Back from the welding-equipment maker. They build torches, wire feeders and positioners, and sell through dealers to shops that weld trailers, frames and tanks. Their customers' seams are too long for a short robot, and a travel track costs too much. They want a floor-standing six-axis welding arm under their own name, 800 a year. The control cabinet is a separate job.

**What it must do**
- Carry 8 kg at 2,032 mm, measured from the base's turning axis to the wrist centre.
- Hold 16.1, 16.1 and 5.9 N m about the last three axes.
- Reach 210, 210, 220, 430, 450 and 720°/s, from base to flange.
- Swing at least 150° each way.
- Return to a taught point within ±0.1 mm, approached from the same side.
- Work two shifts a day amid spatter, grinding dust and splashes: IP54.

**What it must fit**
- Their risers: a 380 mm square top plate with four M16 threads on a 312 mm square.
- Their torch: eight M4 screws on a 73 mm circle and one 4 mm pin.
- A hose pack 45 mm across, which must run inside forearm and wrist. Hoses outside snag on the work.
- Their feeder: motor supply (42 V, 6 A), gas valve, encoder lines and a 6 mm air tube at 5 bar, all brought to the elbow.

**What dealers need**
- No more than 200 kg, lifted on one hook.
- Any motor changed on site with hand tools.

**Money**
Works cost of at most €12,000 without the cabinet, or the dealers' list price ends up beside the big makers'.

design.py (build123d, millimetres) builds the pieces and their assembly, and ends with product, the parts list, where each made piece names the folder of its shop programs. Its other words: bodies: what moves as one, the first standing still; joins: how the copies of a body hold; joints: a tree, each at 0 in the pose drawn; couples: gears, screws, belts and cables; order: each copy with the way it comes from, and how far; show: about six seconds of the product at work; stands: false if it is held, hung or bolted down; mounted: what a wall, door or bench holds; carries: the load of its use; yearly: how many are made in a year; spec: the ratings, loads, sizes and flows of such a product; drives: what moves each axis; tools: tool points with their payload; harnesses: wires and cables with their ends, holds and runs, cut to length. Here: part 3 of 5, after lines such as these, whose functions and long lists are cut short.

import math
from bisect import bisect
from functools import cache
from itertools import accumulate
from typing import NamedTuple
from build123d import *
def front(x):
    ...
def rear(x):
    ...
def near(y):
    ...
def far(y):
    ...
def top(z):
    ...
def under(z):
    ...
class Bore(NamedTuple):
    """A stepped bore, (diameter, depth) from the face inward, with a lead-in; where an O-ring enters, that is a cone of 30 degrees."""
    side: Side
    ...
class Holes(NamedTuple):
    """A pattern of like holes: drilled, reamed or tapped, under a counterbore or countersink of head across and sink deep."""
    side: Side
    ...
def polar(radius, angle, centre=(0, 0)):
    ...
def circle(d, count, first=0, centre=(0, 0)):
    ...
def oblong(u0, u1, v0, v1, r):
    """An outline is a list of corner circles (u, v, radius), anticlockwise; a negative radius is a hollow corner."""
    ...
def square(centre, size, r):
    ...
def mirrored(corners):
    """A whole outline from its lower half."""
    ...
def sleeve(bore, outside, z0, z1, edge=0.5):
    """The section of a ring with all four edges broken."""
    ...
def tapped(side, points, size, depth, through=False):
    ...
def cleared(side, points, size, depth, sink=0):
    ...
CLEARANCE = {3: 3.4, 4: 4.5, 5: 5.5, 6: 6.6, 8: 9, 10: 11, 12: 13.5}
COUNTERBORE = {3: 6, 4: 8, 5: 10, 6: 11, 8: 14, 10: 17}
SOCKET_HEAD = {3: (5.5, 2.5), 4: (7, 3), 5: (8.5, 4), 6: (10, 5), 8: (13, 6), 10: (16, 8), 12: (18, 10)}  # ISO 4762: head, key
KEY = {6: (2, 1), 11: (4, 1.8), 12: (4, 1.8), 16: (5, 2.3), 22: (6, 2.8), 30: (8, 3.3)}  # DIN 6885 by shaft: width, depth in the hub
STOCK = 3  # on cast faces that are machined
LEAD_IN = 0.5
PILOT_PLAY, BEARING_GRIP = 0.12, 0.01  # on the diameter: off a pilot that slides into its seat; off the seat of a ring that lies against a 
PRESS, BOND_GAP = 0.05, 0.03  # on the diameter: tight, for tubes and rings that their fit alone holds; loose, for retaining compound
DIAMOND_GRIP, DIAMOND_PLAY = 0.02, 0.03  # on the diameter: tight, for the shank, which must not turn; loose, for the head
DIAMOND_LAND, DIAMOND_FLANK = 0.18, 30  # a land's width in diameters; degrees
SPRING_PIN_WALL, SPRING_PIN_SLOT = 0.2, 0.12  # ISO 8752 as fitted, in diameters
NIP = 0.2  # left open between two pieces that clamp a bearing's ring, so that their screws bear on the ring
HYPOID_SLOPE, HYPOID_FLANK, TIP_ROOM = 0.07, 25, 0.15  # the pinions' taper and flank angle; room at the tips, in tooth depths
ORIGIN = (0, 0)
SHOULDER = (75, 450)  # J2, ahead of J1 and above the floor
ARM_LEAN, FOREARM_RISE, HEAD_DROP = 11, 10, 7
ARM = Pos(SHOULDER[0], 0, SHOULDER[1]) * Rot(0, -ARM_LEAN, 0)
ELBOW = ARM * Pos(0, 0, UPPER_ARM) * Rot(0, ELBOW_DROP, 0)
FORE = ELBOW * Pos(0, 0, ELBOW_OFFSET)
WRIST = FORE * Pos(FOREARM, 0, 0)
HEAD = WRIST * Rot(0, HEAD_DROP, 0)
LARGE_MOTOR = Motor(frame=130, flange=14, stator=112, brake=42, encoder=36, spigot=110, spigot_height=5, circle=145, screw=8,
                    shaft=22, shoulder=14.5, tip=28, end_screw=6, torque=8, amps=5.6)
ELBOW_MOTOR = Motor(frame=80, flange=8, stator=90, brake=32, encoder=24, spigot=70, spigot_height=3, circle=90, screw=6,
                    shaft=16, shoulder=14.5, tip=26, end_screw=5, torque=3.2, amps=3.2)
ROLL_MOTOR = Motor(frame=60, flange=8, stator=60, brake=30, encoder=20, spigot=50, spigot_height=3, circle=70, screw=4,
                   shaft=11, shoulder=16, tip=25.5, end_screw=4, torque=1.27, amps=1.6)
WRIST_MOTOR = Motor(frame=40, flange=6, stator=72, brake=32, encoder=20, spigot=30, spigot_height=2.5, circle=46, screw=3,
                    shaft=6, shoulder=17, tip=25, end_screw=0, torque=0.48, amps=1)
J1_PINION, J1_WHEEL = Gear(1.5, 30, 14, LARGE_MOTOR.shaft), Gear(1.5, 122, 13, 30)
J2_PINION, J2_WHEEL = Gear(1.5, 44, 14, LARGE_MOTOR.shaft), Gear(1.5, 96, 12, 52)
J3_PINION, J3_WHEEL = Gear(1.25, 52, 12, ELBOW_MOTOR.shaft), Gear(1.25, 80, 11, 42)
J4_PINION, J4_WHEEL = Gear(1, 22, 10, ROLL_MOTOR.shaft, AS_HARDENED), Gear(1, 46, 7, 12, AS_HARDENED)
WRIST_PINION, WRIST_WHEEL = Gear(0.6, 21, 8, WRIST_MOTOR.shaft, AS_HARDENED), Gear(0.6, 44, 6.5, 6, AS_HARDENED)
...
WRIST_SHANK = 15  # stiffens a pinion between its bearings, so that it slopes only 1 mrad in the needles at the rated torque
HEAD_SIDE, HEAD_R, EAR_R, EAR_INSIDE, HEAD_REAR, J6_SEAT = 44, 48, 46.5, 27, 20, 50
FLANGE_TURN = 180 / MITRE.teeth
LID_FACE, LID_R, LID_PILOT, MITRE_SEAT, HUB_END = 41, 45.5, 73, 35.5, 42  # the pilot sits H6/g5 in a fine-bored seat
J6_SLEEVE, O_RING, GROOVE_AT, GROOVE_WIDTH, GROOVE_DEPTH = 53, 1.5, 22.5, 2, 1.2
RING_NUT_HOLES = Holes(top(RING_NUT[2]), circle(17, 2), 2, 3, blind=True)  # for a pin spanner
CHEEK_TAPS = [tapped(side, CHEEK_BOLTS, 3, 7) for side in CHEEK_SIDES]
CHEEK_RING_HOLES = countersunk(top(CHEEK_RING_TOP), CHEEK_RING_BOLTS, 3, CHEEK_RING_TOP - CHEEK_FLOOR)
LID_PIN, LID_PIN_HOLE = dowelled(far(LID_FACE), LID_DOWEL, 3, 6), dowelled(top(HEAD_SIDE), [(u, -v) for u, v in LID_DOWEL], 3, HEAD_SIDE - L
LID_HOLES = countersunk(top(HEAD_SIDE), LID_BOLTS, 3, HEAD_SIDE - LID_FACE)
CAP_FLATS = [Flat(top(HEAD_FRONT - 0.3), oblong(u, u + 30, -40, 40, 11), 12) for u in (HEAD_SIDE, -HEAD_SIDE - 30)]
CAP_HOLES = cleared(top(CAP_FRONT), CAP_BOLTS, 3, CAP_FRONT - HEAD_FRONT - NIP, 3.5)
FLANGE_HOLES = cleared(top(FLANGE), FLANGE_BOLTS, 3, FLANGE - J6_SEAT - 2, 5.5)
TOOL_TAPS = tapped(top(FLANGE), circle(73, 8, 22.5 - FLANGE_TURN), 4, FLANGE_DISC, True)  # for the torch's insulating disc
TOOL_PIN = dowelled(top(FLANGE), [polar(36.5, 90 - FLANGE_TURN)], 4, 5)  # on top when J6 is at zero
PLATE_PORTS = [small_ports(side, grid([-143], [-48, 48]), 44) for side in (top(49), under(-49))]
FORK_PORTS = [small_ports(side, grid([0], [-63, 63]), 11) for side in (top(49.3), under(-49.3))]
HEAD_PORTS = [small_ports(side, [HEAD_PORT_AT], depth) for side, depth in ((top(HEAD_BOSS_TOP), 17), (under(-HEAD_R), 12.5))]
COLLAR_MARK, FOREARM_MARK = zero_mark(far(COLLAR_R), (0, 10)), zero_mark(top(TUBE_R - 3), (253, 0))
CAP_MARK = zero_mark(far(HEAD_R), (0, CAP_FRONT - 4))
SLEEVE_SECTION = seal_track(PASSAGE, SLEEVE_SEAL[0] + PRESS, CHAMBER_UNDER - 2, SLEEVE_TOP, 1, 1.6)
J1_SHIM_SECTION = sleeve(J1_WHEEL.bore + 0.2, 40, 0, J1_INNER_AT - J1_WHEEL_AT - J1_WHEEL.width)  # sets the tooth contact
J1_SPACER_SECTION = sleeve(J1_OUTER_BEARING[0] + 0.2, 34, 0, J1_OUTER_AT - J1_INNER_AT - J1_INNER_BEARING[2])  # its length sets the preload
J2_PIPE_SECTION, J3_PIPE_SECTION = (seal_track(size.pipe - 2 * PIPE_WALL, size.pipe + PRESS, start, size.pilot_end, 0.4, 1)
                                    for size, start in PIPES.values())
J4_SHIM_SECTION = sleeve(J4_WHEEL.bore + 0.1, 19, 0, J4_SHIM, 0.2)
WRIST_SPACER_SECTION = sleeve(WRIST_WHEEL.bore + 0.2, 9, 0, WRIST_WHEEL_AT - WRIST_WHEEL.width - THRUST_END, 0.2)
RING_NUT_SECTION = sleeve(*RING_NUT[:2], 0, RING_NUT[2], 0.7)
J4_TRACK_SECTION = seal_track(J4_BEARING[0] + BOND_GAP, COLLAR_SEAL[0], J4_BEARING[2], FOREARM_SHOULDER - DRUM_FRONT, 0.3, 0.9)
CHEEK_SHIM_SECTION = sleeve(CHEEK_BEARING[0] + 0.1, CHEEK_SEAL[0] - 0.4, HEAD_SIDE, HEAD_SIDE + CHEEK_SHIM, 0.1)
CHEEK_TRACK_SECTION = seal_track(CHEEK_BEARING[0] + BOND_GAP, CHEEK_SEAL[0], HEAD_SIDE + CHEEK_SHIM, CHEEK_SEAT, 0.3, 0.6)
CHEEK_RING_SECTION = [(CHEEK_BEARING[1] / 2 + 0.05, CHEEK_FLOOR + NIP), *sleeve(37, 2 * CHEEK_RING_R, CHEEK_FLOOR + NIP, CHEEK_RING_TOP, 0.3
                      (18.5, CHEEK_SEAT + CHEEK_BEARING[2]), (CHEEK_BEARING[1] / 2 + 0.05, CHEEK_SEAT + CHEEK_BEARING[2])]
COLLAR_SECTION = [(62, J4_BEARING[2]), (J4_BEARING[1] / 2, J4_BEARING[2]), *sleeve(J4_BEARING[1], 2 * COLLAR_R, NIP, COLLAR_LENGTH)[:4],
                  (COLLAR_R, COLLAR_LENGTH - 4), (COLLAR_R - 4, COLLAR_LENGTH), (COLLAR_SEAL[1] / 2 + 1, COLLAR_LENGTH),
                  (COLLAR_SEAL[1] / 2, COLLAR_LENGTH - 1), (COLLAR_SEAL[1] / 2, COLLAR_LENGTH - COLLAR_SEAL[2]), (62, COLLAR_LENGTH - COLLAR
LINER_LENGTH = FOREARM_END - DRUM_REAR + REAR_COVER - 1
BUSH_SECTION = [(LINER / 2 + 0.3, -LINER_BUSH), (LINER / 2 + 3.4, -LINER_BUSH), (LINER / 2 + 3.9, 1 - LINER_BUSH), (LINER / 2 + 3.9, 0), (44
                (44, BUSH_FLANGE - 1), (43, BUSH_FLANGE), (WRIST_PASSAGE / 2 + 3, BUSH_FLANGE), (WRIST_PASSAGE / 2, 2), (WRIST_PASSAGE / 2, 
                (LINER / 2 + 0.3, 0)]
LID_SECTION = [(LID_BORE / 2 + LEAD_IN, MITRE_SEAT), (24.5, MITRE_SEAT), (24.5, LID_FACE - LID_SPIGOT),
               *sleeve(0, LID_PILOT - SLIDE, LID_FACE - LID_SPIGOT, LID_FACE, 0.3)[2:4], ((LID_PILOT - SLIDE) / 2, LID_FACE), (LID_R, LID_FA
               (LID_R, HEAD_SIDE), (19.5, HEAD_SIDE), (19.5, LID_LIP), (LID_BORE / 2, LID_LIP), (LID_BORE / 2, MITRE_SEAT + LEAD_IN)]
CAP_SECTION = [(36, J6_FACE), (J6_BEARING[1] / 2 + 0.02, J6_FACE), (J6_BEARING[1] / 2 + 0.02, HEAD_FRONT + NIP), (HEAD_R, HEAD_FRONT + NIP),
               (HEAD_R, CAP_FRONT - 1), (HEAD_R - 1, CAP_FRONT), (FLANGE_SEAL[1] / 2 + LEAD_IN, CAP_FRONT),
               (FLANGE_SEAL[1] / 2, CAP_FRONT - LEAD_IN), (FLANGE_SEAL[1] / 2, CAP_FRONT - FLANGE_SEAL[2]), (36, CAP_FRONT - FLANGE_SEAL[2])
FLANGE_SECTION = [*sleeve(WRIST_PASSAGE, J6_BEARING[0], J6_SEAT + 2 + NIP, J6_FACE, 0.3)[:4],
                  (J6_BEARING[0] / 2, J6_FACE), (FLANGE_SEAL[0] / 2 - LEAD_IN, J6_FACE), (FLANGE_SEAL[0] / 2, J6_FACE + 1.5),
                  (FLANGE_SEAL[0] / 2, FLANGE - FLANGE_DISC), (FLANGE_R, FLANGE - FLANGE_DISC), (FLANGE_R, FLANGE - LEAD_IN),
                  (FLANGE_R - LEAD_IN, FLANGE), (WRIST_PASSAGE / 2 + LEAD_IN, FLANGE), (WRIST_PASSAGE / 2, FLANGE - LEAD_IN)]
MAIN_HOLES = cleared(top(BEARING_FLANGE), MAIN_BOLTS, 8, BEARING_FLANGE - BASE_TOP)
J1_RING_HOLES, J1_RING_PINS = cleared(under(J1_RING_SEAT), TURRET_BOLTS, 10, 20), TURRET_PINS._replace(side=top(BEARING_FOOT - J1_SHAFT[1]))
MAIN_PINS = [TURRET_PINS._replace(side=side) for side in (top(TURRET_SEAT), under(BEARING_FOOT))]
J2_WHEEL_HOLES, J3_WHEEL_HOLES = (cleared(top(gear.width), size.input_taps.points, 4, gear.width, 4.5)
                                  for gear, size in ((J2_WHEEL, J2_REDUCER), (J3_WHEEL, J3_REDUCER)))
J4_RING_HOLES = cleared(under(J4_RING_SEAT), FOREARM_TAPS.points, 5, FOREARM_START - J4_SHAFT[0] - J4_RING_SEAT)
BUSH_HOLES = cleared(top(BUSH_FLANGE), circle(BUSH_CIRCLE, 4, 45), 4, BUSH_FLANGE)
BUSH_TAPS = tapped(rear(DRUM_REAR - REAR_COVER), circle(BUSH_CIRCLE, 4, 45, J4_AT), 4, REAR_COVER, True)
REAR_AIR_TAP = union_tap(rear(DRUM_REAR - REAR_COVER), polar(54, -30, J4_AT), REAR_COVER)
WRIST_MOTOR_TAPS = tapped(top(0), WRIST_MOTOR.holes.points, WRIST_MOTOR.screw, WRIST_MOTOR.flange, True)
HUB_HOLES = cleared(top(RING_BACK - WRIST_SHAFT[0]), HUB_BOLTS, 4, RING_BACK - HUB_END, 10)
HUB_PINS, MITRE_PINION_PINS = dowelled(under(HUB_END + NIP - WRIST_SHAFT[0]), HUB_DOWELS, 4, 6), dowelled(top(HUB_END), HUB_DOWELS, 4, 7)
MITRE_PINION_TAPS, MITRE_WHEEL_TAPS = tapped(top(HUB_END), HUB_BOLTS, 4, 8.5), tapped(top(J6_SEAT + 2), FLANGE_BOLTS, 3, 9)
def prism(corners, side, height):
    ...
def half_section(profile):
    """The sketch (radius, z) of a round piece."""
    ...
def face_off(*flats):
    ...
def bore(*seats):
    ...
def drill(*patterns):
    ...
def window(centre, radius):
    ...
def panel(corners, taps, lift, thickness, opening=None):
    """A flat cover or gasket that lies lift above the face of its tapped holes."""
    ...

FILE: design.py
def make_side_gasket():
    return panel(SIDE_PANEL_OUTLINE, SIDE_PANEL_TAPS, 0, GASKET_SHEET, SIDE_WINDOW)


def make_connector_panel():
    with BuildPart() as sheet:
        add(panel(PANEL_OUTLINE, PANEL_TAPS, GASKET, CONNECTOR_SHEET, oblong(-56, 56, SOCKET_AT[1] - 17.5, SOCKET_AT[1] + 17.5, 3)))
        drill(PANEL_SOCKET_TAPS, PANEL_BRACKET_TAPS, PANEL_EARTH_TAP, PANEL_AIR_TAP)
    return sheet.part


def make_panel_gasket():
    return panel(PANEL_OUTLINE, PANEL_TAPS, 0, GASKET_SHEET, PANEL_WINDOW)

def make_forearm_gasket():
    with BuildPart() as sheet:
        add(panel(BAY_GASKET_OUTLINE, BAY_TAPS[0], 0, GASKET_SHEET))
        drill(BAY_GASKET_CLIPS)
    return sheet.part


def make_wrist_gasket():
    return panel(CHEEK_COVER_OUTLINE, CHEEK_TAPS[0], 0, GASKET_SHEET, [(0, 0, CHEEK_CHAMBER / 2)])


def make_arm_cover():
    return panel(window(ORIGIN, WINDOW_R + WINDOW_RIM), tapped(top(0), ARM_COVER_BOLTS, 4, 0), GASKET, PANEL_SHEET)


def make_arm_gasket():
    return panel(window(ORIGIN, WINDOW_R + WINDOW_RIM), tapped(top(0), ARM_COVER_BOLTS, 4, 0), 0, GASKET_SHEET, window(ORIGIN, WINDOW_R))


def make_elbow_gasket():
    return panel(ELBOW_COVER_OUTLINE, ELBOW_COVER_TAPS, 0, GASKET_SHEET, ELBOW_GASKET_WINDOW)


def make_j4_retainer():
    with BuildPart() as plate:
        add(panel([(*point, 7.5) for point in RETAINER_BOLTS], RETAINER_TAPS, NIP, RETAINER_SHEET, [(*J4_SHAFT, RETAINER_BORE / 2)]))
        drill(RETAINER_HOLES)
    return plate.part


def make_rear_cover():
    with BuildPart() as cover:
        add(panel(REAR_COVER_OUTLINE, REAR_COVER_TAPS, 0, REAR_COVER, [(*J4_AT, LINER / 2 + 4)]))
        drill(BUSH_TAPS, REAR_AIR_TAP)
    return cover.part


def angle_section(foot, tongue, t):
    with BuildSketch(Plane.XZ) as section:
        with BuildLine():
            FilletPolyline((foot, 0), (0, 0), (0, tongue), radius=2 * t)
            FilletPolyline((foot, t), (t, t), (t, tongue), radius=t)
            Line((foot, 0), (foot, t))
            Line((0, tongue), (t, tongue))
        make_face()
    return section.sketch


def make_outlet_bracket():
    with BuildPart() as bracket:
        extrude(angle_section(OUTLET_FOOT, OUTLET_TONGUE, OUTLET_SHEET), OUTLET_WIDTH / 2, both=True)
        drill(OUTLET_HOLES, OUTLET_CLIP_HOLE)
    return bracket.part


def make_tie_bracket(tongue=BRACKET_TONGUE, t=BRACKET_SHEET):
    with BuildPart() as bracket:
        extrude(angle_section(BRACKET_FOOT, tongue, t), BRACKET_WIDTH / 2, both=True)
        with Locations(*[(0, y, tongue - TIE_NOTCH) for y in (-BRACKET_WIDTH / 2, BRACKET_WIDTH / 2)]):
            Cylinder(TIE_NOTCH_R, 4 * t, rotation=(0, 90, 0), mode=Mode.SUBTRACT)  # the tie lies in these notches
        drill(cleared(top(t), BRACKET_HOLES, 4, t))
    return bracket.part


def make_long_bracket():
    return make_tie_bracket(LONG_TONGUE, LONG_SHEET)


def make_axis_bracket():
    """Its tongue is cranked over the mouth of the pipe, so that the tie stands on the joint's axis."""
    t, knee = LONG_SHEET, CRANK_AT + CRANK / math.tan(math.radians(CRANK_ANGLE))
    mitre = t * math.tan(math.radians(CRANK_ANGLE / 2))
    corners = [((0, 0), 2 * t), ((0, CRANK_AT), t), ((-CRANK, knee), 2 * t), ((-CRANK, AXIS_TONGUE), 0), ((t - CRANK, AXIS_TONGUE), 0),
               ((t - CRANK, knee + mitre), t), ((t, CRANK_AT + mitre), 2 * t), ((t, t), t), ((BRACKET_FOOT, t), 0), ((BRACKET_FOOT, 0), 0)]
    with BuildPart() as bracket:
        with BuildSketch(Plane.XZ) as side:
            Polygon(*(corner for corner, _ in reversed(corners)), align=None)
            for corner, radius in corners:
                if radius:
                    fillet(side.vertices().sort_by_distance((*corner, 0))[0], radius)
        extrude(amount=BRACKET_WIDTH / 2, both=True)
        with Locations(*[(-CRANK, y, AXIS_TONGUE - TIE_NOTCH) for y in (-BRACKET_WIDTH / 2, BRACKET_WIDTH / 2)]):
            Cylinder(TIE_NOTCH_R, 4 * t, rotation=(0, 90, 0), mode=Mode.SUBTRACT)
        drill(cleared(top(t), BRACKET_HOLES, 4, t))
    return bracket.part


def make_stand_off():
    t, h, inner, end = BRACKET_SHEET, STAND_OFF_HEIGHT, STAND_OFF_CROWN / 2, STAND_OFF_LENGTH / 2
    with BuildPart() as hat:
        with BuildSketch(Plane.XZ) as side:
            Polygon((0, h - t), (inner, h - t), (inner, 0), (end, 0), (end, t), (inner + t, t), (inner + t, h), (0, h), align=None)
            for radius, corners in ((t, [(inner, h - t), (inner + t, t)]), (2 * t, [(inner, 0), (inner + t, h)])):
                fillet([v for v in side.vertices() if (round(v.X), round(v.Y)) in corners], radius)
            mirror(about=Plane.YZ)
        extrude(amount=STAND_OFF_WIDTH / 2, both=True)
        drill(cleared(top(h), [ORIGIN, *circle(STAND_OFF_PITCH, 2)], 6, h))
    return hat.part


# ---------------------------------------------------------------- turned pieces

def round_piece(profile, *patterns):
    with BuildPart() as piece:
        revolve(half_section(profile), Axis.Z)
        if patterns:
            drill(*patterns)
    return piece.part


def make_cable_sleeve():
    return round_piece(SLEEVE_SECTION)


def make_j1_shim():
    return round_piece(J1_SHIM_SECTION)


def make_j1_spacer():
    return round_piece(J1_SPACER_SECTION)


def make_j2_pipe():
    return round_piece(J2_PIPE_SECTION)


def make_j3_pipe():
    return round_piece(J3_PIPE_SECTION)


def make_j4_shim():
    return round_piece(J4_SHIM_SECTION)


def make_wrist_spacer():
    return round_piece(WRIST_SPACER_SECTION)


def make_collar():
    return round_piece(COLLAR_SECTION, COLLAR_HOLES, COLLAR_PIN_HOLES, COLLAR_MARK)


def make_j4_seal_track():
    return round_piece(J4_TRACK_SECTION)


def make_cheek_seal_track():
    return round_piece(CHEEK_TRACK_SECTION)


def make_cheek_shim():
    return round_piece(CHEEK_SHIM_SECTION)


def make_ring_nut():
    return round_piece(RING_NUT_SECTION, RING_NUT_HOLES)


def make_cheek_ring():
    return round_piece(CHEEK_RING_SECTION, CHEEK_RING_HOLES)


def make_liner():
    with BuildPart() as liner:
        with BuildSketch():
            Circle(LINER / 2)
            Circle(WRIST_PASSAGE / 2, mode=Mode.SUBTRACT)
        extrude(amount=LINER_LENGTH)
    return liner.part


def make_liner_bush():
    return round_piece(BUSH_SECTION, BUSH_HOLES)


def make_head_lid():
    return round_piece(LID_SECTION, LID_HOLES, LID_PIN_HOLE)


def make_head_cap():
    with BuildPart() as cap:
        revolve(half_section(CAP_SECTION), Axis.Z)
        face_off(*CAP_FLATS)
        drill(CAP_HOLES, CAP_MARK)
    return cap.part


def make_tool_flange():
    return round_piece(FLANGE_SECTION, FLANGE_HOLES, TOOL_TAPS, TOOL_PIN)


# ---------------------------------------------------------------- spur gears

# The pairs of J1 to J3 run at 10 to 17 m/s and need ground flanks; this shop can't grind teeth, so its gear maker supplies them
# Those of J4 and the wrist run at 4 to 5 m/s, as hardened, with backlash for the quench

def half_tooth(gear, teeth, radius):
    """Half the angle in degrees that a 20 degree involute tooth spans at the radius."""
    base = gear.module * teeth / 2 * math.cos(math.radians(20))
    here, pitch = math.acos(min(base / radius, 1)), math.radians(20)
    return math.degrees((math.pi / 2 - gear.backlash) / teeth + math.tan(pitch) - pitch - math.tan(here) + here)


def toothed(gear):
    """The sketch of a spur gear, with a tooth on +x."""
    root = gear.r - 1.25 * gear.module
    radii = (max(root, gear.r * math.cos(math.radians(20))), gear.r, gear.tip)
    halves, step, edges = [half_tooth(gear, gear.teeth, r) for r in radii], 360 / gear.teeth, []
    for k in range(gear.teeth):
        for way in (-1, 1):
            flank = [polar(r, k * step + way * half) for r, half in zip(radii, halves)]
            edges.append(Edge.make_three_point_arc(*flank))
            if radii[0] > root:
                edges.append(Edge.make_line(polar(root, k * step + way * halves[0]), flank[0]))
        edges.append(Edge.make_three_point_arc(*(polar(gear.tip, k * step + a) for a in (-halves[2], 0, halves[2]))))
        edges.append(Edge.make_three_point_arc(*(polar(root, k * step + a) for a in (halves[0], step / 2, step - halves[0]))))
    return Face(Wire(edges))


def keyed_gear(gear):
    width, depth = KEY[gear.bore]
    with BuildPart() as wheel:
        extrude(toothed(gear), gear.width, dir=(0, 0, 1))
        with BuildSketch():
            Circle(gear.bore / 2)
            Rectangle(gear.bore / 2 + depth, width, align=(Align.MIN, Align.CENTER))
        extrude(amount=gear.width, mode=Mode.SUBTRACT)
        bore(*(Bore(side, ORIGIN, [(gear.bore, 1)]) for side in (top(gear.width), under(0))))
    return wheel.part


def bolted_gear(gear, reducer, holes):
    with BuildPart() as wheel:
        extrude(toothed(gear), gear.width, dir=(0, 0, 1))
        bore(Bore(under(0), ORIGIN, [(reducer.shaft, WHEEL_RECESS), (gear.bore, gear.width)]))
        drill(holes)
    return wheel.part


def make_j1_pinion():
    return keyed_gear(J1_PINION)


def make_j1_wheel():
    return keyed_gear(J1_WHEEL)


def make_j2_pinion():
    return keyed_gear(J2_PINION)


def make_j2_wheel():
    return bolted_gear(J2_WHEEL, J2_REDUCER, J2_WHEEL_HOLES)


def make_j3_pinion():
    return keyed_gear(J3_PINION)


def make_j3_wheel():
    return bolted_gear(J3_WHEEL, J3_REDUCER, J3_WHEEL_HOLES)


def make_j4_pinion():
    return keyed_gear(J4_PINION)


def make_j4_wheel():
    return keyed_gear(J4_WHEEL)


def make_wrist_pinion():
    return keyed_gear(WRIST_PINION)


def make_wrist_wheel():
    return keyed_gear(WRIST_WHEEL)


# ---------------------------------------------------------------- bought gear sets, lapped in pairs

def make_key(wheel):
    """A parallel key DIN 6885 B, as it lies in the hub of its wheel."""
    width, depth = KEY[wheel.bore]
    with BuildPart() as key:
        with Locations((wheel.bore / 2 + depth - 0.2, 0, wheel.width / 2)):
            Box(min(width, 7), width, key_length(wheel), align=(Align.MAX, Align.CENTER, Align.CENTER))
    return key.part


def key_length(wheel):
    return math.floor(wheel.width - 0.5)


def hypoid_ring(gears, way, back, *holes):
    """A ring gear: z = 0 is the plane of the pinion's axis, which is offset toward the angle way; back goes on from the outer end of the teeth.

    Each gap is the envelope of the pinion's thread as the two turn, so the flanks are conjugate and bear along lines."""
    sections = []
    for k in range(9):
        along = gears.middle + (k - 4) / 8 * (gears.along(gears.outer) - gears.along(gears.inner) + 1.4 * gears.lead / gears.starts)
        turn = -360 * (along - gears.middle) / gears.lead / gears.ratio
        left, right = ([gears.flank(along, side, (1 + TIP_ROOM) * n / 3) for n in range(4)] for side in (-1, 1))
        section = Wire([Edge.make_line(left[0], right[0]), Edge.make_spline(right, parameters=[0, 1, 2, 3]),
                        Edge.make_line(right[-1], left[-1]), Edge.make_spline(left[::-1], parameters=[0, 1, 2, 3])])
        sections.append(section.rotate(Axis.Z, way + gears.hand * turn))
    gap = Solid.make_loft(sections)
    with BuildPart() as ring:
        revolve(half_section([gears.face(gears.inner), gears.face(gears.outer), *back]), Axis.Z)
        drill(*holes)
        add([gap.moved(Rot(0, 0, 360 * k / gears.teeth)) for k in range(gears.teeth)], mode=Mode.SUBTRACT)
    return ring.part


def thread_section(gears, way, z):
    """The outline of a hypoid pinion across its axis."""
    def point(middle, side, share):
        return *polar(gears.height(z, share), middle + side * 360 * gears.half_thread(share) / gears.lead), z

    step, edges = 360 / gears.starts, []
    for k in range(gears.starts):
        middle = way + gears.hand * 360 * (z - gears.middle) / gears.lead + k * step
        edges += [Edge.make_spline([point(middle, -1, share / 4) for share in range(5)]),
                  Edge.make_three_point_arc(*(point(middle, side, 1) for side in (-1, 0, 1))),
                  Edge.make_spline([point(middle, 1, 1 - share / 4) for share in range(5)]),
                  Edge.make_three_point_arc(point(middle, 1, 0), point(middle + step / 2, 0, 0), point(middle + step, -1, 0))]
    return Wire(edges)


def hypoid_pinion(gears, way, neck, steps, wheel, wheel_at):
    """A pinion shaft along z, counted from the ring's axis; the ring lies toward the angle way.

    A cone leads from the thread's root to the shank at z = neck, and steps are (diameter, up to z)."""
    start, end = gears.along(gears.inner) - 0.5, gears.along(gears.outer) + 1.5
    count = math.ceil(12 * gears.starts * (end - start) / gears.lead)
    shank, z = [(0, end), (round(gears.height(end) - 0.1, 1), end)], neck
    for d, step_end in steps:
        shank += [(d / 2, z), (d / 2, step_end)]
        z = step_end
    with BuildPart() as pinion:
        revolve(half_section([*shank, (0, z)]), Axis.Z)
        chamfer(pinion.edges().sort_by(Axis.Z)[-1], LEAD_IN)
        add(make_key(wheel).moved(Pos(0, 0, wheel_at)), mode=Mode.SUBTRACT)
        add(Solid.make_loft([thread_section(gears, way, start + (end - start) * k / count) for k in range(count + 1)]))
    return pinion.part


def make_j1_ring_gear():
    back, inner, outer = BEARING_FOOT - J1_SHAFT[1], J1_HYPOID.inner, J1_HYPOID.outer
    return hypoid_ring(J1_HYPOID, 0, [(outer, 32), (86, 34), (86, back), (RING_PILOT / 2, back), (RING_PILOT / 2, J1_RING_SEAT),
                                      (inner, J1_RING_SEAT)], J1_RING_HOLES, J1_RING_PINS)


def make_j1_hypoid_pinion():
    return hypoid_pinion(J1_HYPOID, 90 - J1_MESH, 88, [(J1_HEAD_BEARING[0], J1_WHEEL_AT), (J1_INNER_BEARING[0], J1_INNER_AT + 20),
                                                       (J1_OUTER_BEARING[0], J1_OUTER_AT + 26)], J1_WHEEL, J1_WHEEL_AT)


def make_j4_ring_gear():
    seat, end, tail = J4_SEAT - J4_SHAFT[0], FOREARM_START - NIP - J4_SHAFT[0], PARTITION[0] - 2 - J4_SHAFT[0]
    journal, inside, track = J4_BEARING[0] / 2, FOREARM_BORE / 2, DRUM_SEAL[0] / 2
    return hypoid_ring(J4_HYPOID, -90, [(J4_HYPOID.outer, 18), (58.5, 24), (58.5, seat), (journal, seat), (journal, end), (inside, end),
                                        (inside, tail), (track - 1, tail), (track, tail + 2), (track, J4_RING_SEAT), (J4_HYPOID.inner, J4_RING_SEAT)],
                       J4_RING_HOLES)


def make_j4_hypoid_pinion():
    steps = [(19, J4_BEARING_AT), (J4_PINION_BEARING[0], J4_WHEEL_AT - J4_SHIM - NIP), (J4_WHEEL.bore, J4_TAIL_AT - 0.4),
             (J4_TAIL_BEARING[0], J4_TAIL_AT + J4_TAIL_BEARING[2] - 0.5)]
    return hypoid_pinion(J4_HYPOID, J4_MESH, J4_BEARING_AT - 2, steps, J4_WHEEL, J4_WHEEL_AT)


def wrist_ring_gear(gears, way):
    """Its hub slides into the cheek's bearing, and its screws clamp the inner ring and the seal track."""
    back, end, seat = (y - WRIST_SHAFT[0] for y in (RING_BACK, HUB_END + NIP, CHEEK_SEAT + CHEEK_BEARING[2]))
    hub = (CHEEK_BEARING[0] - BEARING_GRIP) / 2
    return hypoid_ring(gears, way, [(gears.outer, back), (0, back), (0, end), (hub - LEAD_IN, end), (hub, end + LEAD_IN), (hub, seat), (14.8, seat),
                                    (14.8, 7), (gears.inner, 7)], HUB_HOLES, HUB_PINS)


def wrist_hypoid_pinion(gears):
    """Its teeth pass through the needle bearing, and its shank ends just behind the cup, which it keeps from walking."""
    steps = [(NEEDLE_BEARING[0], NEEDLE_AT + NEEDLE_BEARING[2] + 0.5), (WRIST_SHANK, THRUST_AT - 2), (10, THRUST_AT),
             (WRIST_WHEEL.bore, WRIST_WHEEL_AT + 3.6)]
    return hypoid_pinion(gears, WRIST_MESH, NEEDLE_AT - 1, steps, WRIST_WHEEL, WRIST_WHEEL_AT - WRIST_WHEEL.width)


def make_j5_ring_gear():
    return wrist_ring_gear(J5_HYPOID, 90 + HEAD_DROP)


def make_j6_ring_gear():
    return wrist_ring_gear(J6_HYPOID, 90 - HEAD_DROP)


def make_j5_hypoid_pinion():
    return wrist_hypoid_pinion(J5_HYPOID)


def make_j6_hypoid_pinion():
    return wrist_hypoid_pinion(J6_HYPOID)


def mitre_gear(hub, *holes):
    """A straight mitre gear with its apex at the origin and a gap on +x; hub goes on from the back cone."""
    cone, m = MITRE.r * math.sqrt(2), MITRE.module
    inward = 1 - MITRE.width / cone

    def on_back_cone(height, across=0):
        return Vector(MITRE.r + height / math.sqrt(2), across, MITRE.r - height / math.sqrt(2))

    virtual = MITRE.teeth * math.sqrt(2)
    flank = [(h, (cone + h) * math.radians(180 / virtual - half_tooth(MITRE, virtual, cone + h))) for h in (-1.25 * m, -0.4 * m, 0.4 * m, 1.2 * m)]
    gap = [on_back_cone(h, w) for h, w in flank] + [on_back_cone(h, -w) for h, w in reversed(flank)]
    rim = [on_back_cone(-2 * m) * inward, on_back_cone(m) * inward, on_back_cone(m), on_back_cone(-2.5 * m)]
    with BuildPart() as gear:
        revolve(half_section([*((p.X, p.Z) for p in rim), *hub]), Axis.Z)
        cutter = Solid.make_loft([Wire.make_polygon([p * f for p in gap]) for f in (inward - 0.03, 1.03)], ruled=True)
        add([cutter.moved(Rot(0, 0, 360 * k / MITRE.teeth)) for k in range(MITRE.teeth)], mode=Mode.SUBTRACT)
        drill(*holes)
    return gear.part


def make_mitre_pinion():
    journal, pilot = MITRE_BEARING[0] / 2, CHEEK_BEARING[0] / 2
    return mitre_gear([(26, MITRE_SEAT - 0.5), (journal + 1.5, MITRE_SEAT - 0.5), (journal + 1.5, MITRE_SEAT), (journal, MITRE_SEAT),
                       (journal, HEAD_SIDE), (pilot, HEAD_SIDE), (pilot, HUB_END), (0, HUB_END), (0, 30.5), (26, 30.5)], MITRE_PINION_TAPS,
                      MITRE_PINION_PINS)


def make_mitre_wheel():
    journal, inside, track = J6_BEARING[0] / 2, WRIST_PASSAGE / 2, J6_SLEEVE / 2
    return mitre_gear([(33.5, 41), (33.5, J6_SEAT), (journal, J6_SEAT), (journal, J6_SEAT + 2), (inside, J6_SEAT + 2), (inside, HEAD_REAR + 1),
                       (track - LEAD_IN, HEAD_REAR + 1), (track, HEAD_REAR + 2), (track, 33)], MITRE_WHEEL_TAPS)


# ---------------------------------------------------------------- bought cycloidal reducers: z = 0 is the case's seat

def make_reducer_case(size, turn):
    """The end wall carries the input shaft, and has holes through which the carrier's screws go in."""
    inside, room, r = size.shaft / 2 + 0.05, size.carrier / 2 + 0.2, (size.case - PILOT_PLAY) / 2
    floor, low, high = size.case / 2 - CASE_GROOVE[1], size.ring_at - CASE_GROOVE[0] / 2, size.ring_at + CASE_GROOVE[0] / 2
    step = size.length - size.nose[1]
    access = Holes(under(0), circle(size.carrier_circle, CARRIER_BOLTS[0], CARRIER_BOLTS[1] + turn), COUNTERBORE[size.carrier_screw] + 1, CASE_WALL)
    return round_piece([(inside, 0), (r - LEAD_IN, 0), (r, LEAD_IN), (r, low), (floor, low), (floor, high), (r, high), (r, step - 1), (r - 1, step),
                        (size.nose[0] / 2, step), *sleeve(2 * room, size.nose[0], 0, size.length)[4:], (room, CASE_WALL), (inside, CASE_WALL)],
                       size.case_taps, size.case_pins, access, size.outlet)

def make_reducer_carrier(size):
    back, face, inside = CASE_WALL + 0.2, size.length + CARRIER_PROUD, size.shaft / 2 + 2.2
    end, pilot = face + PILOT_HEIGHT, (size.pilot - PILOT_PLAY) / 2
    return round_piece([(inside, back), (size.carrier / 2, back), (size.carrier / 2, face), (pilot, face), (pilot, end - LEAD_IN),
                        (pilot - LEAD_IN, end), (size.pipe / 2, end), (size.pipe / 2, end - PIPE_SEAT), (inside, end - PIPE_SEAT)],
                       size.carrier_holes, size.carrier_pins)


def make_reducer_input(size, wheel):
    r, collar, end = size.shaft / 2, CASE_WALL + 0.1, size.length - 6.2
    return round_piece([*sleeve(wheel.bore, size.shaft, -INPUT_PROUD, end)[:4], (r, collar), (r + 2, collar), (r + 2, end), (wheel.bore / 2, end)],
                       size.input_taps)


# ---------------------------------------------------------------- bought servo motors: the flange lies on z = 0

def octagon(across, z0, z1):
    return Solid.extrude(Face(Wire.make_polygon([(*p, z0) for p in circle(across / math.cos(math.pi / 8), 8, 22.5)])), (0, 0, z1 - z0))


def motor_socket(motor, which):
    """The mouth of the power socket (0) or the encoder socket (1), z out of it. The wrist motors' sockets face rearward."""
    z = -motor.stator - (motor.brake + motor.encoder / 2 if which else motor.brake / 2)
    if motor is WRIST_MOTOR:
        return Plane((0, 0, -motor.length - 5) if which else (23, 0, z), (0, 1, 0), (0, 0, -1)).location
    return Plane((motor.frame / 2 - (0.1 * motor.frame if which else 0), 0, z), (0, 1, 0), (1, 0, 0)).location


def socket_block(place):
    add(Solid.make_box(18, 11, 12, Plane((-9, -5.5, -12))).moved(place))


def shaft_key(d, z0, z1):
    """The parallel key that comes with a motor."""
    width, depth = KEY[d]
    add(prism([(0, z0 + width / 2, width / 2), (0, z1 - width / 2, width / 2)], front(d / 2 - 1), depth + 0.8))


def make_motor_housing(motor):
    pilot = (motor.spigot - PILOT_PLAY) / 2
    with BuildPart() as housing:
        with BuildSketch():
            Rectangle(motor.frame, motor.frame)
            Circle(motor.circle / 2 + 1.2 * motor.screw, mode=Mode.INTERSECT)
        extrude(amount=-motor.flange)
        add(octagon(motor.across, -motor.stator, -motor.flange))
        revolve(half_section([(0, 0), (pilot, 0), (pilot, motor.spigot_height - LEAD_IN), (pilot - LEAD_IN, motor.spigot_height),
                              (0, motor.spigot_height)]), Axis.Z)
        add(prism([(0, 0, 0.44 * motor.across)], under(-motor.flange), motor.stator - 2 * motor.flange), mode=Mode.SUBTRACT)
        Cylinder(motor.journal / 2 + 0.05, 2 * motor.stator, mode=Mode.SUBTRACT)
        drill(WRIST_MOTOR_TAPS if motor is WRIST_MOTOR else motor.holes)
    return housing.part


def make_motor_stator(motor):
    return round_piece(sleeve(0.5 * motor.across + 1, 0.88 * motor.across, motor.flange - motor.stator, -motor.flange, 2))


def make_motor_rotor(motor):
    journal, magnets, tail = motor.journal / 2, 0.25 * motor.across, motor.tail
    shaft = (motor.shaft if motor.end_screw else motor.shaft - BOND_GAP) / 2  # a pinion without an end screw is keyed and bonded
    with BuildPart() as rotor:
        revolve(half_section([(0, tail), (journal, tail), (journal, motor.flange + 0.2 - motor.stator), (magnets, motor.flange + 0.2 - motor.stator),
                              (magnets, -motor.flange - 0.2), (journal, -motor.flange - 0.2), (journal, motor.shoulder), (shaft, motor.shoulder),
                              (shaft, motor.tip), (0, motor.tip)]), Axis.Z)
        shaft_key(motor.shaft, motor.shoulder + 0.5, motor.tip - 0.5)
        if motor.end_screw:
            drill(motor.end_tap)
    return rotor.part


def make_motor_brake(motor):
    with BuildPart() as brake:
        add(octagon(motor.across - 1, -motor.stator - motor.brake, -motor.stator))
        socket_block(motor_socket(motor, 0))
        Cylinder(motor.journal / 2 + 0.2, 2 * motor.length, mode=Mode.SUBTRACT)
    return brake.part


def make_motor_encoder(motor):
    with BuildPart() as encoder:
        add(prism([(0, 0, motor.cap)], top(-motor.length), motor.encoder))
        fillet(encoder.edges().sort_by(Axis.Z)[0], 3)
        socket_block(motor_socket(motor, 1))
        add(prism([(0, 0, motor.cap - CAP_WALL)], top(CAP_WALL - motor.length), motor.encoder), mode=Mode.SUBTRACT)
    return encoder.part


def make_code_disc(motor):
    with BuildPart() as disc:
        add(prism([(0, 0, 0.7 * motor.cap)], under(motor.tail), 1))
    return disc.part


def make_encoder_board(motor):
    """It carries the read head toward the code disc, and the counter, line driver and plug behind."""
    face, r = motor.tail - 4, motor.cap - CAP_WALL
    with BuildPart() as board:
        add(prism([(0, 0, r)], under(face), BOARD))
        add(prism(square((0.55 * r, 0), 0.3 * r, 0.5), top(face), 2.5))
        add([prism(square(at, 0.45 * r, 0.5), under(face - BOARD), height) for at, height in zip(circle(r, 3), (4, 1.5, 1.5))])
    return board.part


def make_end_washer(motor):
    return round_piece(sleeve(CLEARANCE[motor.end_screw], motor.shaft + 5, 0, END_WASHER, 0.2))


# ---------------------------------------------------------------- bought bearings, seals and fittings

def make_main_bearing_outer():
    seal, pilot, rim = MAIN_SEAL[1] / 2, (CHAMBER_BORE - PILOT_PLAY) / 2, MAIN_BEARING[1] / 2
    return round_piece([(87.7, BEARING_FOOT), (pilot, BEARING_FOOT), (pilot, BASE_TOP), (rim, BASE_TOP), (rim, BEARING_FLANGE - 1),
                        (rim - 1, BEARING_FLANGE), (99, BEARING_FLANGE), (99, BEARING_LIP), (seal, BEARING_LIP), (seal, BEARING_LIP - MAIN_SEAL[2]),
                        (87.7, BEARING_LIP - MAIN_SEAL[2])], MAIN_HOLES)


def make_main_bearing_inner():
    inside, seat, pilot, track = MAIN_BEARING[0] / 2, SLEEVE_SEAL[0] / 2, RING_PILOT / 2, MAIN_SEAL[0] / 2
    step = BEARING_LIP - MAIN_SEAL[2] - 1
    return round_piece([(inside, SLEEVE_TOP), (seat, SLEEVE_TOP), (seat, BEARING_FOOT - 4), (pilot, BEARING_FOOT - 4), (pilot, BEARING_FOOT),
                        (87.5, BEARING_FOOT), (87.5, step), (track, step), (track, TURRET_UNDER - 2), (track - PILOT_PLAY / 2, TURRET_UNDER - 1),
                        (track - PILOT_PLAY / 2, TURRET_SEAT), (inside, TURRET_SEAT)],
                       cleared(top(TURRET_SEAT), TURRET_BOLTS, 10, MAIN_BEARING[2]), *MAIN_PINS)


def race(size):
    return size[0] + 0.32 * (size[1] - size[0])


def make_inner_ring(size):
    return round_piece(sleeve(size[0], race(size), 0, size[2], 0.15))


def make_outer_ring(size):
    return round_piece(sleeve(race(size) + 0.4, size[1], 0, size[2], 0.3))


def make_needle_bearing(size):
    return round_piece(sleeve(size[0] + 0.04, size[1], 0, size[2], 0.3))


def make_circlip():
    """Sprung into its groove; it thins toward its lugs."""
    r = CIRCLIP / 2
    lugs = [polar(r - CIRCLIP_LUG / 2, angle) for angle in (-108, -72)]
    with BuildPart() as ring:
        with BuildSketch():
            Circle(r)
            with Locations((0, -0.2 * CIRCLIP_WIDTH)):
                Circle(r - 0.8 * CIRCLIP_WIDTH, mode=Mode.SUBTRACT)
            with Locations(lugs):
                Circle(CIRCLIP_LUG / 2 - 0.2)
            Rectangle(CIRCLIP_GAP, CIRCLIP, align=(Align.CENTER, Align.MAX), mode=Mode.SUBTRACT)
            with Locations(lugs):
                Circle(CIRCLIP_HOLE / 2, mode=Mode.SUBTRACT)
        extrude(amount=CIRCLIP_SHEET)
    return ring.part


def make_seal(size):
    """A rotary shaft seal: its air side lies on z = 0."""
    r, h, w = size[0] / 2, (size[1] - size[0]) / 2, size[2]
    shape = [(0.93, 0), (1, 0.1), (1, 0.9), (0.93, 1), (0.74, 1), (0.74, 0.3), (0.34, 0.3), (0.34, 0.92), (0.2, 0.92), (0, 0.72), (0.15, 0.3),
             (0.15, 0)]
    return round_piece([(r + a * h, b * w) for a, b in shape])


def make_end_cap():
    r = (J1_OUTER_BEARING[1] - PRESS) / 2
    return round_piece([(0, 0), (r, 0), (r, END_CAP - 1), (r - 0.5, END_CAP), (r - 2, END_CAP), (r - 2, 2), (0, 2)])


def make_o_ring(bore, cord):
    with BuildPart() as ring:
        Torus((bore + cord) / 2, cord / 2)
    return ring.part


def make_case_ring(size):
    return make_o_ring(size.case - 2 * CASE_GROOVE[1], CASE_RING)


def make_turret_strip():
    """It lies in a half ring under the shoulder cover, round the J1 passage, and is drawn squeezed by a quarter."""
    width, height, r = TURRET_STRIP[0], 0.75 * TURRET_STRIP[1], PASSAGE / 2 + 5
    with BuildPart() as strip:
        revolve(half_section([(r, 0), (r + width, 0), (r + width, -height), (r, -height)]), Axis.Z)
        split(bisect_by=Plane.ZX.offset(SHOULDER_FACE + STOCK))
    return strip.part


def round_motor(play, back):
    """The outline round three sides of a wrist motor's flange, from y = back outward."""
    half = WRIST_MOTOR.frame / 2
    return mirrored([(back + 1, 1 - half - play, 1), (WRIST_MOTOR_AT[0] + half - 4, 4 - half, 4 + play)])


def make_motor_strip():
    """It lies round the motor's flange, where that passes the forearm cover's front wall."""
    width, height = MOTOR_STRIP
    with BuildPart() as strip:
        add(prism(round_motor(height, MOTOR_FLOOR), rear(MOTOR_WALL), width))
        add(prism(round_motor(0, 0), rear(MOTOR_WALL), width), mode=Mode.SUBTRACT)
    return strip.part


def make_lock_nut(size):
    inside, outside, height, face, slot = size[0] / 2, size[1] / 2, size[2], size[3] / 2, size[4]
    with BuildPart() as nut:
        revolve(half_section([(inside, 0), (face, 0), (outside, 2), (outside, height), (inside, height)]), Axis.Z)
        with PolarLocations(outside, 4):
            Box(4, slot, 3 * height, mode=Mode.SUBTRACT)
    return nut.part


def make_nut(size, across, height):
    with BuildPart() as nut:
        with BuildSketch():
            RegularPolygon(across / 2, 6, major_radius=False)
        extrude(amount=height)
        revolve(half_section([(size / 2, 0), (across / 2, 0), (across / 2 + height / 2, height / 2), (across / 2, height), (size / 2, height)]),
                Axis.Z, mode=Mode.INTERSECT)
    return nut.part


def hex_socket(profile, across, depth):
    """A round screw or plug with a hexagon socket in its top."""
    with BuildPart() as screw:
        revolve(half_section(profile), Axis.Z)
        with BuildSketch(Plane.XY.offset(profile[-1][1])):
            RegularPolygon(across / 2, 6, major_radius=False)
        extrude(amount=-depth, mode=Mode.SUBTRACT)
    return screw.part


@cache
def make_screw(standard, size, length):
    r, (head, key) = size / 2, SOCKET_HEAD[size]
    tip = [(0, -length), (r - 0.4, -length), (r, 0.4 - length)]
    if standard == "ISO7380":
        return hex_socket([*tip, (r, 0), (1.9 * r, 0), (1.9 * r, 0.17 * r), (1.7 * r, 0.46 * r), (1.3 * r, 0.82 * r), (0.8 * r, 1.1 * r),
                           (0, 1.1 * r)], 0.62 * size, 0.7 * r)
    if standard == "ISO10642":
        return hex_socket([*tip, (r, -1.24 * r), (2.24 * r, 0), (0, 0)], 0.66 * size, 0.8 * r)
    return hex_socket([*tip, (r, 0), (head / 2, 0), (head / 2, 0.9 * size), (0.45 * head, size), (0, size)], key, 0.55 * size)


def make_grease_plug():
    return hex_socket([(0, -8), (4.5, -8), (5, -7.5), (5, 0), (7, 0), (7, 2.5), (6.5, 3), (0, 3)], 5, 5)


def make_flush_plug():
    return hex_socket([(0, -8), (3.5, -8), (4, -7.5), (4, 0), (0, 0)], 4, 4)


def make_dowel(d, length):
    return round_piece([(0, 0), (0.4 * d, 0), (d / 2, 0.1 * d), (d / 2, length - 0.1 * d), (0.4 * d, length), (0, length)])


def make_diamond_pin(d, length, sunk):
    """Its round shank is pressed in, to just under the face. Its head bears on two lands across y, and has room along x."""
    r, tight, shank = (d - DIAMOND_PLAY) / 2, (d + DIAMOND_GRIP) / 2, sunk - LEAD_IN
    flank = math.tan(math.radians(DIAMOND_FLANK))
    tip = r + DIAMOND_LAND * d / 2 / flank
    with BuildPart() as pin:
        add(round_piece([(0, 0), (0.4 * d, 0), (tight, 0.1 * d), (tight, shank), (r, shank), (r, length - 0.1 * d), (0.4 * d, length), (0, length)]))
        with BuildSketch(Plane.XY.offset(shank)):
            Circle(d)
            Polygon((tip * flank, 0), (0, tip), (-tip * flank, 0), (0, -tip), mode=Mode.SUBTRACT)
        extrude(amount=length, mode=Mode.SUBTRACT)
    return pin.part


def make_spring_pin(d, length):
    """Its slot faces -y, in the line of the load."""
    wall = SPRING_PIN_WALL * d
    with BuildPart() as pin:
        with BuildSketch():
            Circle(d / 2)
        extrude(amount=length)
        chamfer(pin.edges().filter_by(GeomType.CIRCLE), wall / 2)
        with BuildSketch():
            Circle(d / 2 - wall)
            with Locations((0, -d / 2)):
                Rectangle(SPRING_PIN_SLOT * d, d)
        extrude(amount=length, mode=Mode.SUBTRACT)
    return pin.part


def make_clip(d):
    """A rubber-lined P-clip: the screw stands at the origin, the bundle runs along y on the +x side."""
    r = d / 2 + CLIP_WALL
    with BuildPart() as clip:
        with BuildSketch(Plane.XZ):
            with Locations((-7, 0)):
                Rectangle(CLIP_REACH + 7.5, CLIP_TAB, align=Align.MIN)
            with Locations((CLIP_REACH, r)):
                Circle(r - 0.1)
                Circle(d / 2, mode=Mode.SUBTRACT)
        extrude(amount=CLIP_WIDTH / 2, both=True)
        drill(cleared(top(CLIP_TAB), [ORIGIN], 6, CLIP_TAB))
    return clip.part


def make_cabinet_socket():
    with BuildPart() as socket:
        add(prism(oblong(-70, 70, -21.5, 21.5, 4), top(0), SOCKET_FLANGE))
        add(prism(oblong(-59, 59, -20, 20, 4), top(0), 28))
        add(prism(oblong(-56, 56, -17, 17, 2), top(12), 16), mode=Mode.SUBTRACT)
        add(prism(oblong(-55, 55, -17, 17, 3), under(0), SOCKET_BACK))  # hinged frame of the modules
        Box(6 * MODULE[0], MODULE[1] - 3, 2 * SOCKET_BACK, mode=Mode.SUBTRACT)
        drill(cleared(top(SOCKET_FLANGE), SOCKET_BOLTS, 4, SOCKET_FLANGE))
    return socket.part


def make_socket_module(places):
    """The harness's crimp contacts click into it from behind, and the socket's frame closes round its waist."""
    with BuildPart() as module:
        Box(places * MODULE[0] - MODULE_PLAY, MODULE[1], 2 * MODULE_BACK)
        with GridLocations(0, MODULE[1], 1, 2):
            Box(places * MODULE[0], 3, 2 * SOCKET_BACK, mode=Mode.SUBTRACT)
    return module.part


def conduit_mouth(z, depth):
    r = CONDUIT / 2 + 0.25
    return [(r + 2, z), (r, z), (r, z - depth), (0, z - depth)]


def make_conduit_bulkhead():
    with BuildPart() as gland:
        with BuildSketch():
            RegularPolygon(16, 6, major_radius=False)
        extrude(amount=8)
        revolve(half_section([(0, -BULKHEAD_THREAD), (12.5, -BULKHEAD_THREAD), (12.5, 1), (14.5, 1), (14.5, BULKHEAD_NOSE - 4),
                              *conduit_mouth(BULKHEAD_NOSE, BULKHEAD_ROOM)]), Axis.Z)
        add(prism([(0, 0, BULKHEAD_SOCKET / 2)], under(0), BULKHEAD_BACK))
    return gland.part


def make_air_union():
    with BuildPart() as union:
        with BuildSketch():
            RegularPolygon(7.5, 6, major_radius=False)
        extrude(amount=5)
        add(prism([(0, 0, 6)], top(-UNION_BACK), UNION_BACK + 10))
        Hole(2)
    return union.part


def make_feeder_plug():
    r, nut = CONDUIT / 2, PLUG_LENGTH - CONDUIT_GRIP - 2
    return round_piece([(0, 0), (r - 4, 0), (r, 8), (r, nut - 2), (r + 2.25, nut), *conduit_mouth(PLUG_LENGTH, CONDUIT_GRIP)])


def make_battery_holder():
    with BuildPart() as holder:
        add(prism(square(ORIGIN, BATTERY_FLANGE, 8), top(0), 3))
        add(prism(square(ORIGIN, BATTERY_BOX, 20), under(0), CELL[1]))
        drill(Holes(top(3), CELL_PLACES, CELL[0] + 1.5, CELL[1]), cleared(top(3), BATTERY_BOLTS, 4, 3), HOLDER_HOLES)
    return holder.part


def make_battery_lid():
    return panel(square(ORIGIN, BATTERY_FLANGE, 8), tapped(top(0), BATTERY_BOLTS, 4, 0), 3, 3)


def make_cell():
    return round_piece([(0, 0), (CELL[0] / 2, 0), (CELL[0] / 2, CELL[1] - 1.5), (4.5, CELL[1] - 1.5), (4.5, CELL[1]), (0, CELL[1])])


# ---------------------------------------------------------------- places

def meshed(pinion, way):
    """The turn that shows a gap of the pinion to its wheel."""
    return way + 180 + 180 / pinion.teeth


def up(z):
    return Pos(0, 0, z)


FLIP = Rot(180, 0, 0)
WRIST_SIDES = [WRIST * FLIP, WRIST]  # J5 on the near side, J6 on the far side
BAY_SIDES = [FORE * FLIP, FORE]
BAY_COVERS, CHEEK_COVERS = ([side * Pos(0, GASKET, 0) for side in sides] for sides in (BAY_SIDES, WRIST_SIDES))
MOTOR_SEATS = {  # motor, frame, flange, axis, way of its sockets, pinion, way from the wheel to the pinion
    1: (LARGE_MOTOR, Location(), near(J1_MOTOR_FACE), J1_MOTOR_AT, 180, J1_PINION, J1_MESH),
    2: (LARGE_MOTOR, Location(), near(SHOULDER_FACE), J2_MOTOR_AT, 0, J2_PINION, J2_MESH),
    3: (ELBOW_MOTOR, ELBOW, near(J3_MOTOR_FACE), J3_MOTOR_AT, SLOPE + 180, J3_PINION, J3_MESH),
    4: (ROLL_MOTOR, ELBOW, near(J4_MOTOR_FACE), J4_MOTOR_AT, -90, J4_PINION, J4_MESH),
    5: (WRIST_MOTOR, BAY_SIDES[0], front(MOTOR_WALL), WRIST_MOTOR_AT, 90, WRIST_PINION, WRIST_MESH),
    6: (WRIST_MOTOR, BAY_SIDES[1], front(MOTOR_WALL), WRIST_MOTOR_AT, -90, WRIST_PINION, WRIST_MESH)}
MOTOR = {j: frame * side.at(at, 0, turn) for j, (_, frame, side, at, turn, _, _) in MOTOR_SEATS.items()}
ROTOR = {j: frame * side.at(at, 0, meshed(pinion, way)) for j, (_, frame, side, at, _, pinion, way) in MOTOR_SEATS.items()}
PINION = {j: ROTOR[j] * up(seat[0].shoulder) for j, seat in MOTOR_SEATS.items()}
WASHER = {j: PINION[j] * up(seat[5].width) for j, seat in MOTOR_SEATS.items()}
J1_LINE, J1_RING = near(0).at(J1_SHAFT, 0, J1_MESH), up(J1_SHAFT[1])
J2_CASE, J2_CARRIER = near(J2_SEAT).at(SHOULDER, 0, J2_MESH), ARM * near(J2_SEAT).at()
J3_CASE, J3_CARRIER = ELBOW * near(J3_SEAT).at(ORIGIN, 0, J3_MESH), ARM * near(J3_SEAT).at(J3_AT)
INPUT_WHEEL = up(WHEEL_RECESS - INPUT_PROUD) * FLIP
J4_LINE, J4_RING = ELBOW * far(0).at(J4_SHAFT, 0, J4_MESH), FORE * front(J4_SHAFT[0]).at()
COLLAR, BUSH = FORE * front(DRUM_FRONT).at(), FORE * rear(DRUM_REAR - REAR_COVER).at()
WRIST_LINES = [side * rear(0).at(WRIST_SHAFT, 0, WRIST_MESH) for side in WRIST_SIDES]
CHEEKS, CHEEK_RINGS = ([frame * near(0).at(), frame * far(0).at()] for frame in (HEAD, WRIST))
J6_LINE = HEAD * front(0).at()
J6_OUTPUT = J6_LINE * Rot(0, 0, FLANGE_TURN)
BATTERY, SOCKET, BULKHEAD = far(BASE_FAR).at(BATTERY_AT), PANEL_OUTSIDE.at(SOCKET_AT), BULKHEAD_SIDE.at(BULKHEAD_AT)
BRACKETS = [*(far(SHOULDER_FACE).at(at, 0, turn) for at, turn in TURRET_BRACKETS),
            *(ELBOW * far(J3_MOTOR_FACE).at(at, 0, turn) for at, turn in ELBOW_BRACKETS)]
COVER_UNDERSIDE = up(329.8) * Rot(1.4, 0, 0)  # of the shoulder cover, which draws away from the turret
PANEL_BRACKET = PANEL_INSIDE.at(BASE_BRACKET[0], 0, BASE_BRACKET[1])
HATS = [ARM * near(STAND_OFF_FACE).at(at, 0, way) for at, way in STAND_OFFS]
OUTLET = near(RING_FACE).at(polar(OUTLET_RISE, 90, FEED_AT), 0, -90)
CONDUIT_CLIPS = [*(hat * up(STAND_OFF_HEIGHT) * Rot(0, 0, turn) for hat, turn in zip(HATS, (86, 82))),
                 *(frame * tap.side.at(tap.points[0], 0, turn)
                   for frame, tap, turn in ((OUTLET, OUTLET_CLIP_HOLE, 112), (ELBOW, BROW_TAP, 120), (ELBOW, SLOPE_TAP, 180)))]
ARM_CLIPS = [ARM * seat * Rot(0, 0, 180) for seat in ARM_CLIP_TAPS.seats]
BAY_CLIP = FORE * near(-BAY_FACE).at(BAY_RIB, -GASKET, 90)
FEEDER_PLUG = CONDUIT_CLIPS[4] * Pos(CLIP_REACH, PLUG_NECK, CONDUIT / 2 + CLIP_WALL) * Rot(90, 0, 0)
AIR_UNIONS = [PANEL_AIR_TAP.seats[0], ELBOW * REAR_AIR_TAP.seats[0]]
PORTS = [*GEAR_COVER_PORTS.seats, *TURRET_PORTS.seats, *(ELBOW * seat for port in ELBOW_PORTS for seat in port.seats), *CHAMBER_PORTS.seats]
FLUSH_PORTS = [frame * seat * up(-0.3) for frame, rows in ((WRIST, PLATE_PORTS + FORK_PORTS), (HEAD, HEAD_PORTS),
                                                            (up(0), [BASE_VENT, SHOULDER_VENT]), (J2_CASE, [J2_REDUCER.outlet]),
                                                            (J3_CASE, [J3_REDUCER.outlet]), (up(0), [TURRET_DRAIN]))
               for row in rows for seat in row.seats]


def seated(holes, *frames, lift=0):
    return [frame * seat * up(lift) for frame in frames or [Location()] for seat in holes.seats]


def radial(holes, centre=ORIGIN):
    """The mouths of holes, each with x pointing away from the centre."""
    return [holes.side.at((u, v), turn=math.degrees(math.atan2(v - centre[1], u - centre[0]))) for u, v in holes.points]


def round_pin(holes, length, sunk):
    """In the first hole of a pair."""
    return holes.seats[0] * up(-sunk) * make_dowel(holes.d, length)


def diamond_pin(holes, length, sunk, pilot=None):
    """In the last hole, with its room toward the pilot, or else toward the round pin."""
    return radial(holes, pilot or holes.points[0])[-1] * up(-sunk) * make_diamond_pin(holes.d, length, sunk)


CAP, BUTTON, SUNK = "ISO4762", "ISO7380", "ISO10642"
# Every screw and nut goes on with threadlocker, which also seals the tapped holes that go through
# Milled joint faces without a gasket get flange sealant, and the user's mounting plate closes the base from below
SCREWS = {  # standard, size, length, places
    "Main bearing screw": (CAP, 8, 30, seated(MAIN_HOLES)),
    "Turret screw": (CAP, 10, 80, seated(J1_RING_HOLES, J1_RING)),
    "Stop screw": (CAP, 12, 45, seated(STOP_HOLES)),
    "Gear cover screw": (CAP, 8, 25, seated(GEAR_COVER_HOLES)),
    "Hatch screw": (BUTTON, 5, 10, seated(HATCH_TAPS, lift=GASKET + PANEL_SHEET)),
    "Side panel screw": (BUTTON, 5, 12, seated(SIDE_PANEL_TAPS, lift=GASKET + SIDE_SHEET)),
    "Connector panel screw": (BUTTON, 5, 12, seated(PANEL_TAPS, lift=GASKET + CONNECTOR_SHEET)),
    "Socket screw": (CAP, 4, 8, seated(PANEL_SOCKET_TAPS, lift=SOCKET_FLANGE)),
    "Earth screw": (CAP, 5, 6, [PANEL_INSIDE.at(EARTH_AT, -1)]),
    "Bonding screw": (CAP, 6, 10, seated(BONDING_TAPS)),
    "Holder screw": (SUNK, 3, 10, seated(HOLDER_HOLES, BATTERY)),
    "Battery screw": (BUTTON, 4, 12, seated(BATTERY_TAPS, lift=6)),
    "Base bracket screw": (CAP, 4, 8, [PANEL_BRACKET * Pos(*at, LONG_SHEET) for at in BRACKET_HOLES]),
    "Turret bracket screw": (CAP, 4, 8, [bracket * Pos(*at, LONG_SHEET) for bracket in BRACKETS[:2] for at in BRACKET_HOLES]),
    "Elbow bracket screw": (CAP, 4, 10, [bracket * Pos(*at, t) for bracket, t in zip(BRACKETS[2:], (LONG_SHEET, BRACKET_SHEET))
                                         for at in BRACKET_HOLES]),

    **{f"J{j} motor screw": (CAP, MOTOR_SEATS[j][0].screw, length, seated(MOTOR_SEATS[j][0].holes, MOTOR[j]))
       for j, length in ((1, 25), (2, 25), (3, 20), (4, 16))},
    **{f"J{j} pinion screw": (CAP, MOTOR_SEATS[j][0].end_screw, 12, [WASHER[j] * up(END_WASHER)]) for j in (1, 2, 3, 4)},
    "J2 case screw": (CAP, 8, 35, seated(J2_CASE_HOLES)),
    "J2 carrier screw": (CAP, 10, 70, seated(J2_REDUCER.carrier_holes, J2_CARRIER)),
    "J2 wheel screw": (CAP, 4, 16, seated(J2_WHEEL_HOLES, J2_CASE * INPUT_WHEEL)),
    "Outlet screw": (BUTTON, 4, 10, seated(OUTLET_HOLES, OUTLET)),
    "Outlet clip screw": (BUTTON, 6, 12, [CONDUIT_CLIPS[2] * up(-OUTLET_SHEET) * FLIP]),
    "Shoulder cover screw": (CAP, 6, 30, seated(SHOULDER_HOLES)),
    "Arm cover screw": (BUTTON, 4, 10, seated(ARM_COVER_TAPS, ARM, lift=GASKET + PANEL_SHEET)),
    "Arm clip screw": (CAP, 6, 12, [clip * up(CLIP_TAB) for clip in ARM_CLIPS]),
    "Arm earth screw": (CAP, 6, 12, seated(ARM_EARTH_TAP, ARM, lift=1)),
    "Stand-off screw": (CAP, 6, 12, seated(STAND_OFF_TAPS, ARM, lift=BRACKET_SHEET)),
    "Conduit clip screw": (CAP, 6, 10, [clip * up(CLIP_TAB) for clip in CONDUIT_CLIPS[:2]]),
    "Elbow clip screw": (CAP, 6, 10, [clip * up(CLIP_TAB) for clip in CONDUIT_CLIPS[3:]]),
    "J3 case screw": (CAP, 6, 35, seated(J3_CASE_HOLES, ELBOW)),
    "J3 carrier screw": (CAP, 8, 65, seated(J3_REDUCER.carrier_holes, J3_CARRIER)),
    "J3 wheel screw": (CAP, 4, 16, seated(J3_WHEEL_HOLES, J3_CASE * INPUT_WHEEL)),
    "Retainer screw": (SUNK, 3, 10, seated(RETAINER_HOLES, ELBOW)),
    "J4 plate screw": (CAP, 4, 16, seated(J4_PLATE_HOLES, ELBOW)),
    "Elbow cover screw": (BUTTON, 4, 12, seated(ELBOW_COVER_TAPS, ELBOW, lift=GASKET + PLASTIC_WALL)),
    "Rear cover screw": (CAP, 5, 12, seated(REAR_COVER_TAPS, ELBOW, lift=REAR_COVER)),
    "Bush screw": (BUTTON, 4, 10, seated(BUSH_HOLES, BUSH)),
    "Collar screw": (CAP, 4, 25, seated(COLLAR_HOLES, COLLAR)),
    "Forearm screw": (CAP, 5, 50, seated(J4_RING_HOLES, J4_RING)),
    "Near cover screw": (CAP, 4, 16, seated(BAY_COVER_HOLES, BAY_COVERS[0])),
    "Far cover screw": (CAP, 4, 16, seated(BAY_COVER_HOLES, BAY_COVERS[1])),
    "Bay clip screw": (CAP, 6, 12, [BAY_CLIP * up(CLIP_TAB)]),
    "Wrist motor screw": (CAP, 3, 16, seated(WRIST_MOTOR_HOLES, FORE)),
